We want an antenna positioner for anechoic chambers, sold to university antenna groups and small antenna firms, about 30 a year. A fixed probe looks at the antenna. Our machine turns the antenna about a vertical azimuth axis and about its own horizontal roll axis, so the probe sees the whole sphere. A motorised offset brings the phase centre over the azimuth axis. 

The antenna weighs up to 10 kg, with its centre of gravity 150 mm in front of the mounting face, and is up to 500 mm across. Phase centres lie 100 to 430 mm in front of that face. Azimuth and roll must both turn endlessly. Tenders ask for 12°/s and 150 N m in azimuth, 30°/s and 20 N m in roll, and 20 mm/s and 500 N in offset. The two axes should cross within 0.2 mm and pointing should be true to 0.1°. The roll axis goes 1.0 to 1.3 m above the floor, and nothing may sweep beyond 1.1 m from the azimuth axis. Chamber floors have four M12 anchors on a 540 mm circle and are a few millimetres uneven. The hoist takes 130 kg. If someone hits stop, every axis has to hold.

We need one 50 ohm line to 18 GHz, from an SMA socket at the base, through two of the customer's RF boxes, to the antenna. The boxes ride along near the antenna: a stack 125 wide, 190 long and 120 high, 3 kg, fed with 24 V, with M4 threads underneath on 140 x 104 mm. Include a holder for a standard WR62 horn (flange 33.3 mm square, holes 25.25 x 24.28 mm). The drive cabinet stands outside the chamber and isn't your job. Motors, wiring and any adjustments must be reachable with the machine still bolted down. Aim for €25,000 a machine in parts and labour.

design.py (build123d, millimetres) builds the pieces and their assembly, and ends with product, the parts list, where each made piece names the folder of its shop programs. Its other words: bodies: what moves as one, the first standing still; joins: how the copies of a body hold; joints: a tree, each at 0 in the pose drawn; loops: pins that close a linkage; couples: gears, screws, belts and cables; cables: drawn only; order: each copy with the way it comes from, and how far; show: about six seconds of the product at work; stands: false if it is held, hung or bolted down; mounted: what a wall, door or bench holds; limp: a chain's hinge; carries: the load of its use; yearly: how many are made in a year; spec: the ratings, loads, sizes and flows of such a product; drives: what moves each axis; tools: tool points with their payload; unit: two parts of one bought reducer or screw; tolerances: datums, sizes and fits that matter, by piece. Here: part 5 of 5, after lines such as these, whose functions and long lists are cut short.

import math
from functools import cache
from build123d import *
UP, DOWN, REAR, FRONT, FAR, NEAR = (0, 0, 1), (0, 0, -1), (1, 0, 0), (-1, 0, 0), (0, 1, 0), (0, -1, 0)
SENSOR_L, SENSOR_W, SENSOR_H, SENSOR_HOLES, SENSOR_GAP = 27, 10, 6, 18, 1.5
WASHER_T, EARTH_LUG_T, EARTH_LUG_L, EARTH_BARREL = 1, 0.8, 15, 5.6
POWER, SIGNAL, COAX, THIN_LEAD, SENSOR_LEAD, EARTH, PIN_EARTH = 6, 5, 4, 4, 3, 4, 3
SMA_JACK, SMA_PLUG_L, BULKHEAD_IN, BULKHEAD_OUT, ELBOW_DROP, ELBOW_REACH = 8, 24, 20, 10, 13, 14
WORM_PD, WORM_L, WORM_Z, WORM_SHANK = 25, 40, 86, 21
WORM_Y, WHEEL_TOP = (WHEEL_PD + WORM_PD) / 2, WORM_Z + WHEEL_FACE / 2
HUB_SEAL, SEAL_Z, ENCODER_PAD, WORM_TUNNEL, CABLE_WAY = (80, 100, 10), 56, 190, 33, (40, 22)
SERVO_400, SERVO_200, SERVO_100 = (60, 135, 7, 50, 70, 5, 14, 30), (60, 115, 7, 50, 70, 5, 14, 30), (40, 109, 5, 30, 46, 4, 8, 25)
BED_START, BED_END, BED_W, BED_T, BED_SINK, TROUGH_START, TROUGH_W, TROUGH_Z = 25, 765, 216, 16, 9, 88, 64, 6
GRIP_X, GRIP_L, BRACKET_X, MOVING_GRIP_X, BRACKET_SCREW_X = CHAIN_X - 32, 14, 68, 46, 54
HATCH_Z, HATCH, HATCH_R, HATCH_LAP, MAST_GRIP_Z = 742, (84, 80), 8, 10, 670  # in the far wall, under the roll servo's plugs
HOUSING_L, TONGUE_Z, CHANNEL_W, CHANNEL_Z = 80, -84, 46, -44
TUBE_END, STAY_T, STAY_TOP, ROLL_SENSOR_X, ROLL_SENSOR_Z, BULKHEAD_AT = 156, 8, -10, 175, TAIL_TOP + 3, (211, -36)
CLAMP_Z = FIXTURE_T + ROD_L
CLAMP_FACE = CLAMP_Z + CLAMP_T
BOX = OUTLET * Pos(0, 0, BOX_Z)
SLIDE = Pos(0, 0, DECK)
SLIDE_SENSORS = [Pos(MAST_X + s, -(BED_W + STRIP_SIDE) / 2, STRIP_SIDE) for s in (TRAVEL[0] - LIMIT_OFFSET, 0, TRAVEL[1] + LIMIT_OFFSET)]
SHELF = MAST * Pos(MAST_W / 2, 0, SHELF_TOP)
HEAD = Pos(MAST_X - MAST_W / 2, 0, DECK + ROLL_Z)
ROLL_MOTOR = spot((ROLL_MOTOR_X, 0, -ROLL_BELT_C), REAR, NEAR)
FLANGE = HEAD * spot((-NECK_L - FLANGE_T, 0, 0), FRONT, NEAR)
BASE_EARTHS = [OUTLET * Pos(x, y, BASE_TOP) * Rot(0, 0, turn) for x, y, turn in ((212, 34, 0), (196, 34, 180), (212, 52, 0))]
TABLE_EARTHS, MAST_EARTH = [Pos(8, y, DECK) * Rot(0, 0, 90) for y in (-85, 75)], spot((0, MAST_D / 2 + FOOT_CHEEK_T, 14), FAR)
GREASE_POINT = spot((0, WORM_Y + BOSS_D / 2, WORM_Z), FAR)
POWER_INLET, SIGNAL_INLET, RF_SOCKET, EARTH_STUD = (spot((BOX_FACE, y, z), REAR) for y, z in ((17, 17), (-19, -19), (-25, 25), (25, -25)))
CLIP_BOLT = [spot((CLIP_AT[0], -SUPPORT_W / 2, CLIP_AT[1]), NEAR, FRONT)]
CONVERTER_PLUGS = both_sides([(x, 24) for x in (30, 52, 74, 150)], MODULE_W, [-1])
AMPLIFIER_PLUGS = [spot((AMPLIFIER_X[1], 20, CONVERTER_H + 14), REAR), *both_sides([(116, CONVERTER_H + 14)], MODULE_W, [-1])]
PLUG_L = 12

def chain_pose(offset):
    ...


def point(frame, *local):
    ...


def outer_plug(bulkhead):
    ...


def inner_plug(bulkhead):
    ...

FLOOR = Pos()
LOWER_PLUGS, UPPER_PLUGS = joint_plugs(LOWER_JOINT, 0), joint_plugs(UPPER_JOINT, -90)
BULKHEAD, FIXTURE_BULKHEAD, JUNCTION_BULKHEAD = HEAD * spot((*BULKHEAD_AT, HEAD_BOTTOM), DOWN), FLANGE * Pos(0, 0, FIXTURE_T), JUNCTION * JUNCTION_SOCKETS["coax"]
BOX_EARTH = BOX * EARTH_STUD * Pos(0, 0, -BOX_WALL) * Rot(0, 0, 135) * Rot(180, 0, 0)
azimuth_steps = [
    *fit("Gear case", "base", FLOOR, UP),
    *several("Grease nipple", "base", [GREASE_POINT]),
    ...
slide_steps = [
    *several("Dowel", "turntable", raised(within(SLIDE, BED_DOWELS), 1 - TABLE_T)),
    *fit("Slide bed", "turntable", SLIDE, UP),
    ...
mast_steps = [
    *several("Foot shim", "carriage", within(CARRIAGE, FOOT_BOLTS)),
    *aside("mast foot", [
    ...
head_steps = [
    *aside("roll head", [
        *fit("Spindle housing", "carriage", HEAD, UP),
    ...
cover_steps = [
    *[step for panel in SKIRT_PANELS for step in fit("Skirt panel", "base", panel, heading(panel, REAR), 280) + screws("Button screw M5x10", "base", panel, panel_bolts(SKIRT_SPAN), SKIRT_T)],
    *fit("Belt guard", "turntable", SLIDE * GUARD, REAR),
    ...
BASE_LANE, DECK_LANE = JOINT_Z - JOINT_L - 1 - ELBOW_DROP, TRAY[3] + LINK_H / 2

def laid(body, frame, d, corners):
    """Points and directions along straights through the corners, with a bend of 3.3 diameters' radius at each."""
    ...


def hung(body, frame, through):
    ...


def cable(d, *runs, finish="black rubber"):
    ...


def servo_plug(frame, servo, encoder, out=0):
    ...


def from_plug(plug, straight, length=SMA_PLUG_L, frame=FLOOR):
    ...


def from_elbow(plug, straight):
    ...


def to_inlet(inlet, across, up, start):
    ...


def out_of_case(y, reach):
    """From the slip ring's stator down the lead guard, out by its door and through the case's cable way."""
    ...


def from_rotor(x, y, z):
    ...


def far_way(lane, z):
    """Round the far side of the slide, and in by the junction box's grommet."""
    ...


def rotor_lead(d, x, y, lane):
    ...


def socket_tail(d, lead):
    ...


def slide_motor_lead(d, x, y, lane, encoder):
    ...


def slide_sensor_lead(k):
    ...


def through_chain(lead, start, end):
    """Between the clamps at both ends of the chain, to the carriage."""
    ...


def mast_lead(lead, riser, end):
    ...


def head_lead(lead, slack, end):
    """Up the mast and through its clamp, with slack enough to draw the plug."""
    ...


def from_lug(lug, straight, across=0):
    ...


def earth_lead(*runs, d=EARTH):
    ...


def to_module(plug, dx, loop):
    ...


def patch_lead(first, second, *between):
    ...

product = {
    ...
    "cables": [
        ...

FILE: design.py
        slide_motor_lead(POWER, -10, 1, 11, False), slide_motor_lead(SIGNAL, -10, -6, 5, True),
        rotor_lead(POWER, 8, 7, -6), rotor_lead(SIGNAL, 0, 11, 0), rotor_lead(SIGNAL, -7, 9, 5.5),
        cable(COAX, laid("turntable", SLIDE, COAX, [point(SLIDE.inverse() * LOWER_PLUGS[0], 0, 0, SMA_PLUG_L), (0, 0, DECK_LANE + 7)] + far_way(-5, DECK_LANE + 6)
                         + from_plug(inner_plug(JUNCTION_BULKHEAD), 6, frame=SLIDE)[::-1])),
        *[slide_sensor_lead(k) for k in range(len(SLIDE_SENSORS))],
        socket_tail(POWER, "power"), socket_tail(SIGNAL, "encoder"), socket_tail(SENSOR_LEAD, "supply"), socket_tail(SENSOR_LEAD, "sensor"),
        head_lead("power", (44, 12, HATCH_Z - 10), [servo_plug(ROLL_MOTOR, SERVO_100, False, out) for out in (40, 0)]),
        head_lead("encoder", (-10, 12, HATCH_Z + 10), [servo_plug(ROLL_MOTOR, SERVO_100, True, out) for out in (40, 0)]),
        head_lead("sensor", (-12, -27, HATCH_Z - 30), [(104, -27, -160), (104, -27, TONGUE_Z + 5), (142, -27, TONGUE_Z + 5), (142, -27, ROLL_SENSOR_Z + 3),
                                                       (ROLL_SENSOR_X, -27, ROLL_SENSOR_Z + 3), (ROLL_SENSOR_X, -SENSOR_L / 2, ROLL_SENSOR_Z + 3)]),
        mast_lead("supply", 0, to_module(0, -3, [(6, -66, 362), (6, -74, 305), (70, -94, 305)])),
        mast_lead("coax", 0, to_module(1, 3, [(26, -82, 362), (70, -104, 356)])),
        *[earth_lead(laid("base", FLOOR, PIN_EARTH, from_lug(BASE_EARTHS[0], 36, across) + to_inlet(POWER_INLET, 7 + across, -6, 263)), d=PIN_EARTH)
          for across in (-PIN_EARTH / 2, PIN_EARTH / 2)],
        earth_lead(laid("base", FLOOR, EARTH, from_lug(BASE_EARTHS[2], 36) + [point(BOX, 278, 4.5, -4.5)] + from_lug(BOX_EARTH, 14)[::-1])),
        earth_lead(laid("base", FLOOR, EARTH, out_of_case(17.5, 150) + from_lug(BASE_EARTHS[1], 8)[::-1])),
        earth_lead(laid("turntable", SLIDE, EARTH, from_rotor(10, -8, DECK_LANE) + [(8, -35, DECK_LANE)] + from_lug(SLIDE.inverse() * TABLE_EARTHS[0], 10)[::-1])),

        earth_lead(*through_chain("earth", from_lug(SLIDE.inverse() * TABLE_EARTHS[1], 24) + [(x, BED_W / 2 + 6, z) for x, z in ((240, EARTH_BARREL / 2), (290, 20), (GRIP_X - 53, 20))],
                                  [(12.5, 100, 45), point(MAST_EARTH, 36, 0, 24)] + from_lug(MAST_EARTH, 21)[::-1])),
        patch_lead(CONVERTER_PLUGS[2], AMPLIFIER_PLUGS[1]),
        cable(THIN_LEAD, laid("carriage", SHELF, THIN_LEAD, from_plug(CONVERTER_PLUGS[3], 22, PLUG_L)  # the converter's service lead, parked in the clip under the shelf
                              + [(130, -96, -30)] + [point(CLIP_BOLT[0], x, 10, 8) for x in (-30, 4)])),
        cable(COAX, hung("carriage", SHELF, [(point(AMPLIFIER_PLUGS[0], 0, 0, PLUG_L), REAR), ((318, 10, 165), UP), ((215, -18, 273), (-3, 0, 2))]),
              hung("carriage", outer_plug(BULKHEAD), [((0, 0, SMA_PLUG_L), DOWN)]), finish="white plastic"),
        cable(COAX, laid("carriage", FLOOR, COAX, from_elbow(UPPER_PLUGS[1], 12) + from_plug(inner_plug(BULKHEAD), 12)[::-1]), finish="white plastic"),
        cable(COAX, laid("spindle", HEAD, COAX, from_plug(UPPER_PLUGS[0], 62, frame=HEAD) + [(38, 0, 19), (2, 0, -19)]  # its slack lets the fixture come off
                         + from_plug(inner_plug(FIXTURE_BULKHEAD), 10, frame=HEAD)[::-1]), finish="white plastic"),
        cable(COAX, laid("spindle", FLANGE, COAX, from_plug(outer_plug(FIXTURE_BULKHEAD), 7, frame=FLANGE) + [(34, 0, CLAMP_Z - 12), (34, 0, CLAMP_Z - 4)]),
              hung("spindle", FLANGE, [((34, 2, CLAMP_FACE + 2), (0, 1, 6)), ((20, 55, 151), FAR), ((6, 97, 110), DOWN), ((0, 62, CLAMP_FACE - 30), NEAR),
                                       ((0, 6 + SMA_PLUG_L, CLAMP_FACE - 30), NEAR)]), finish="white plastic"),
    ],
    "order": azimuth_steps + slide_steps + mast_steps + head_steps + cover_steps,
    "show": [
        *[{"move": {"offset": s, **chain_pose(s)}, "seconds": 0.4, "steady": True} for s in (-70, -140, -210)],
        {"move": {"azimuth": -100}, "seconds": 1.3},
        {"move": {"roll": 90}, "seconds": 0.7},
        {"move": {"azimuth": 100}, "seconds": 2},
        {"move": {"azimuth": 0, "roll": 0}, "seconds": 1.3},
        *[{"move": {"offset": s, **chain_pose(s)}, "seconds": 0.3, "steady": True} for s in (-140, -70, 0)],
    ],
    "carries": [{"on": ["Roll flange-1"], "newtons": 100}],
    "stands": False,
    "mounted": ["Base plate-1"],  # it would tip without its four M12 floor anchors, which belong to the site and are not drawn
    "spec": {
        "grams": 100000,
        "flows": [{"of": "grease", "bar": 0, "in": point(GREASE_POINT, 0, 0, -8), "out": [0, WORM_Y + WORM_TUNNEL / 2 - 1.5, WORM_Z], "bore": 2}],
    },
}
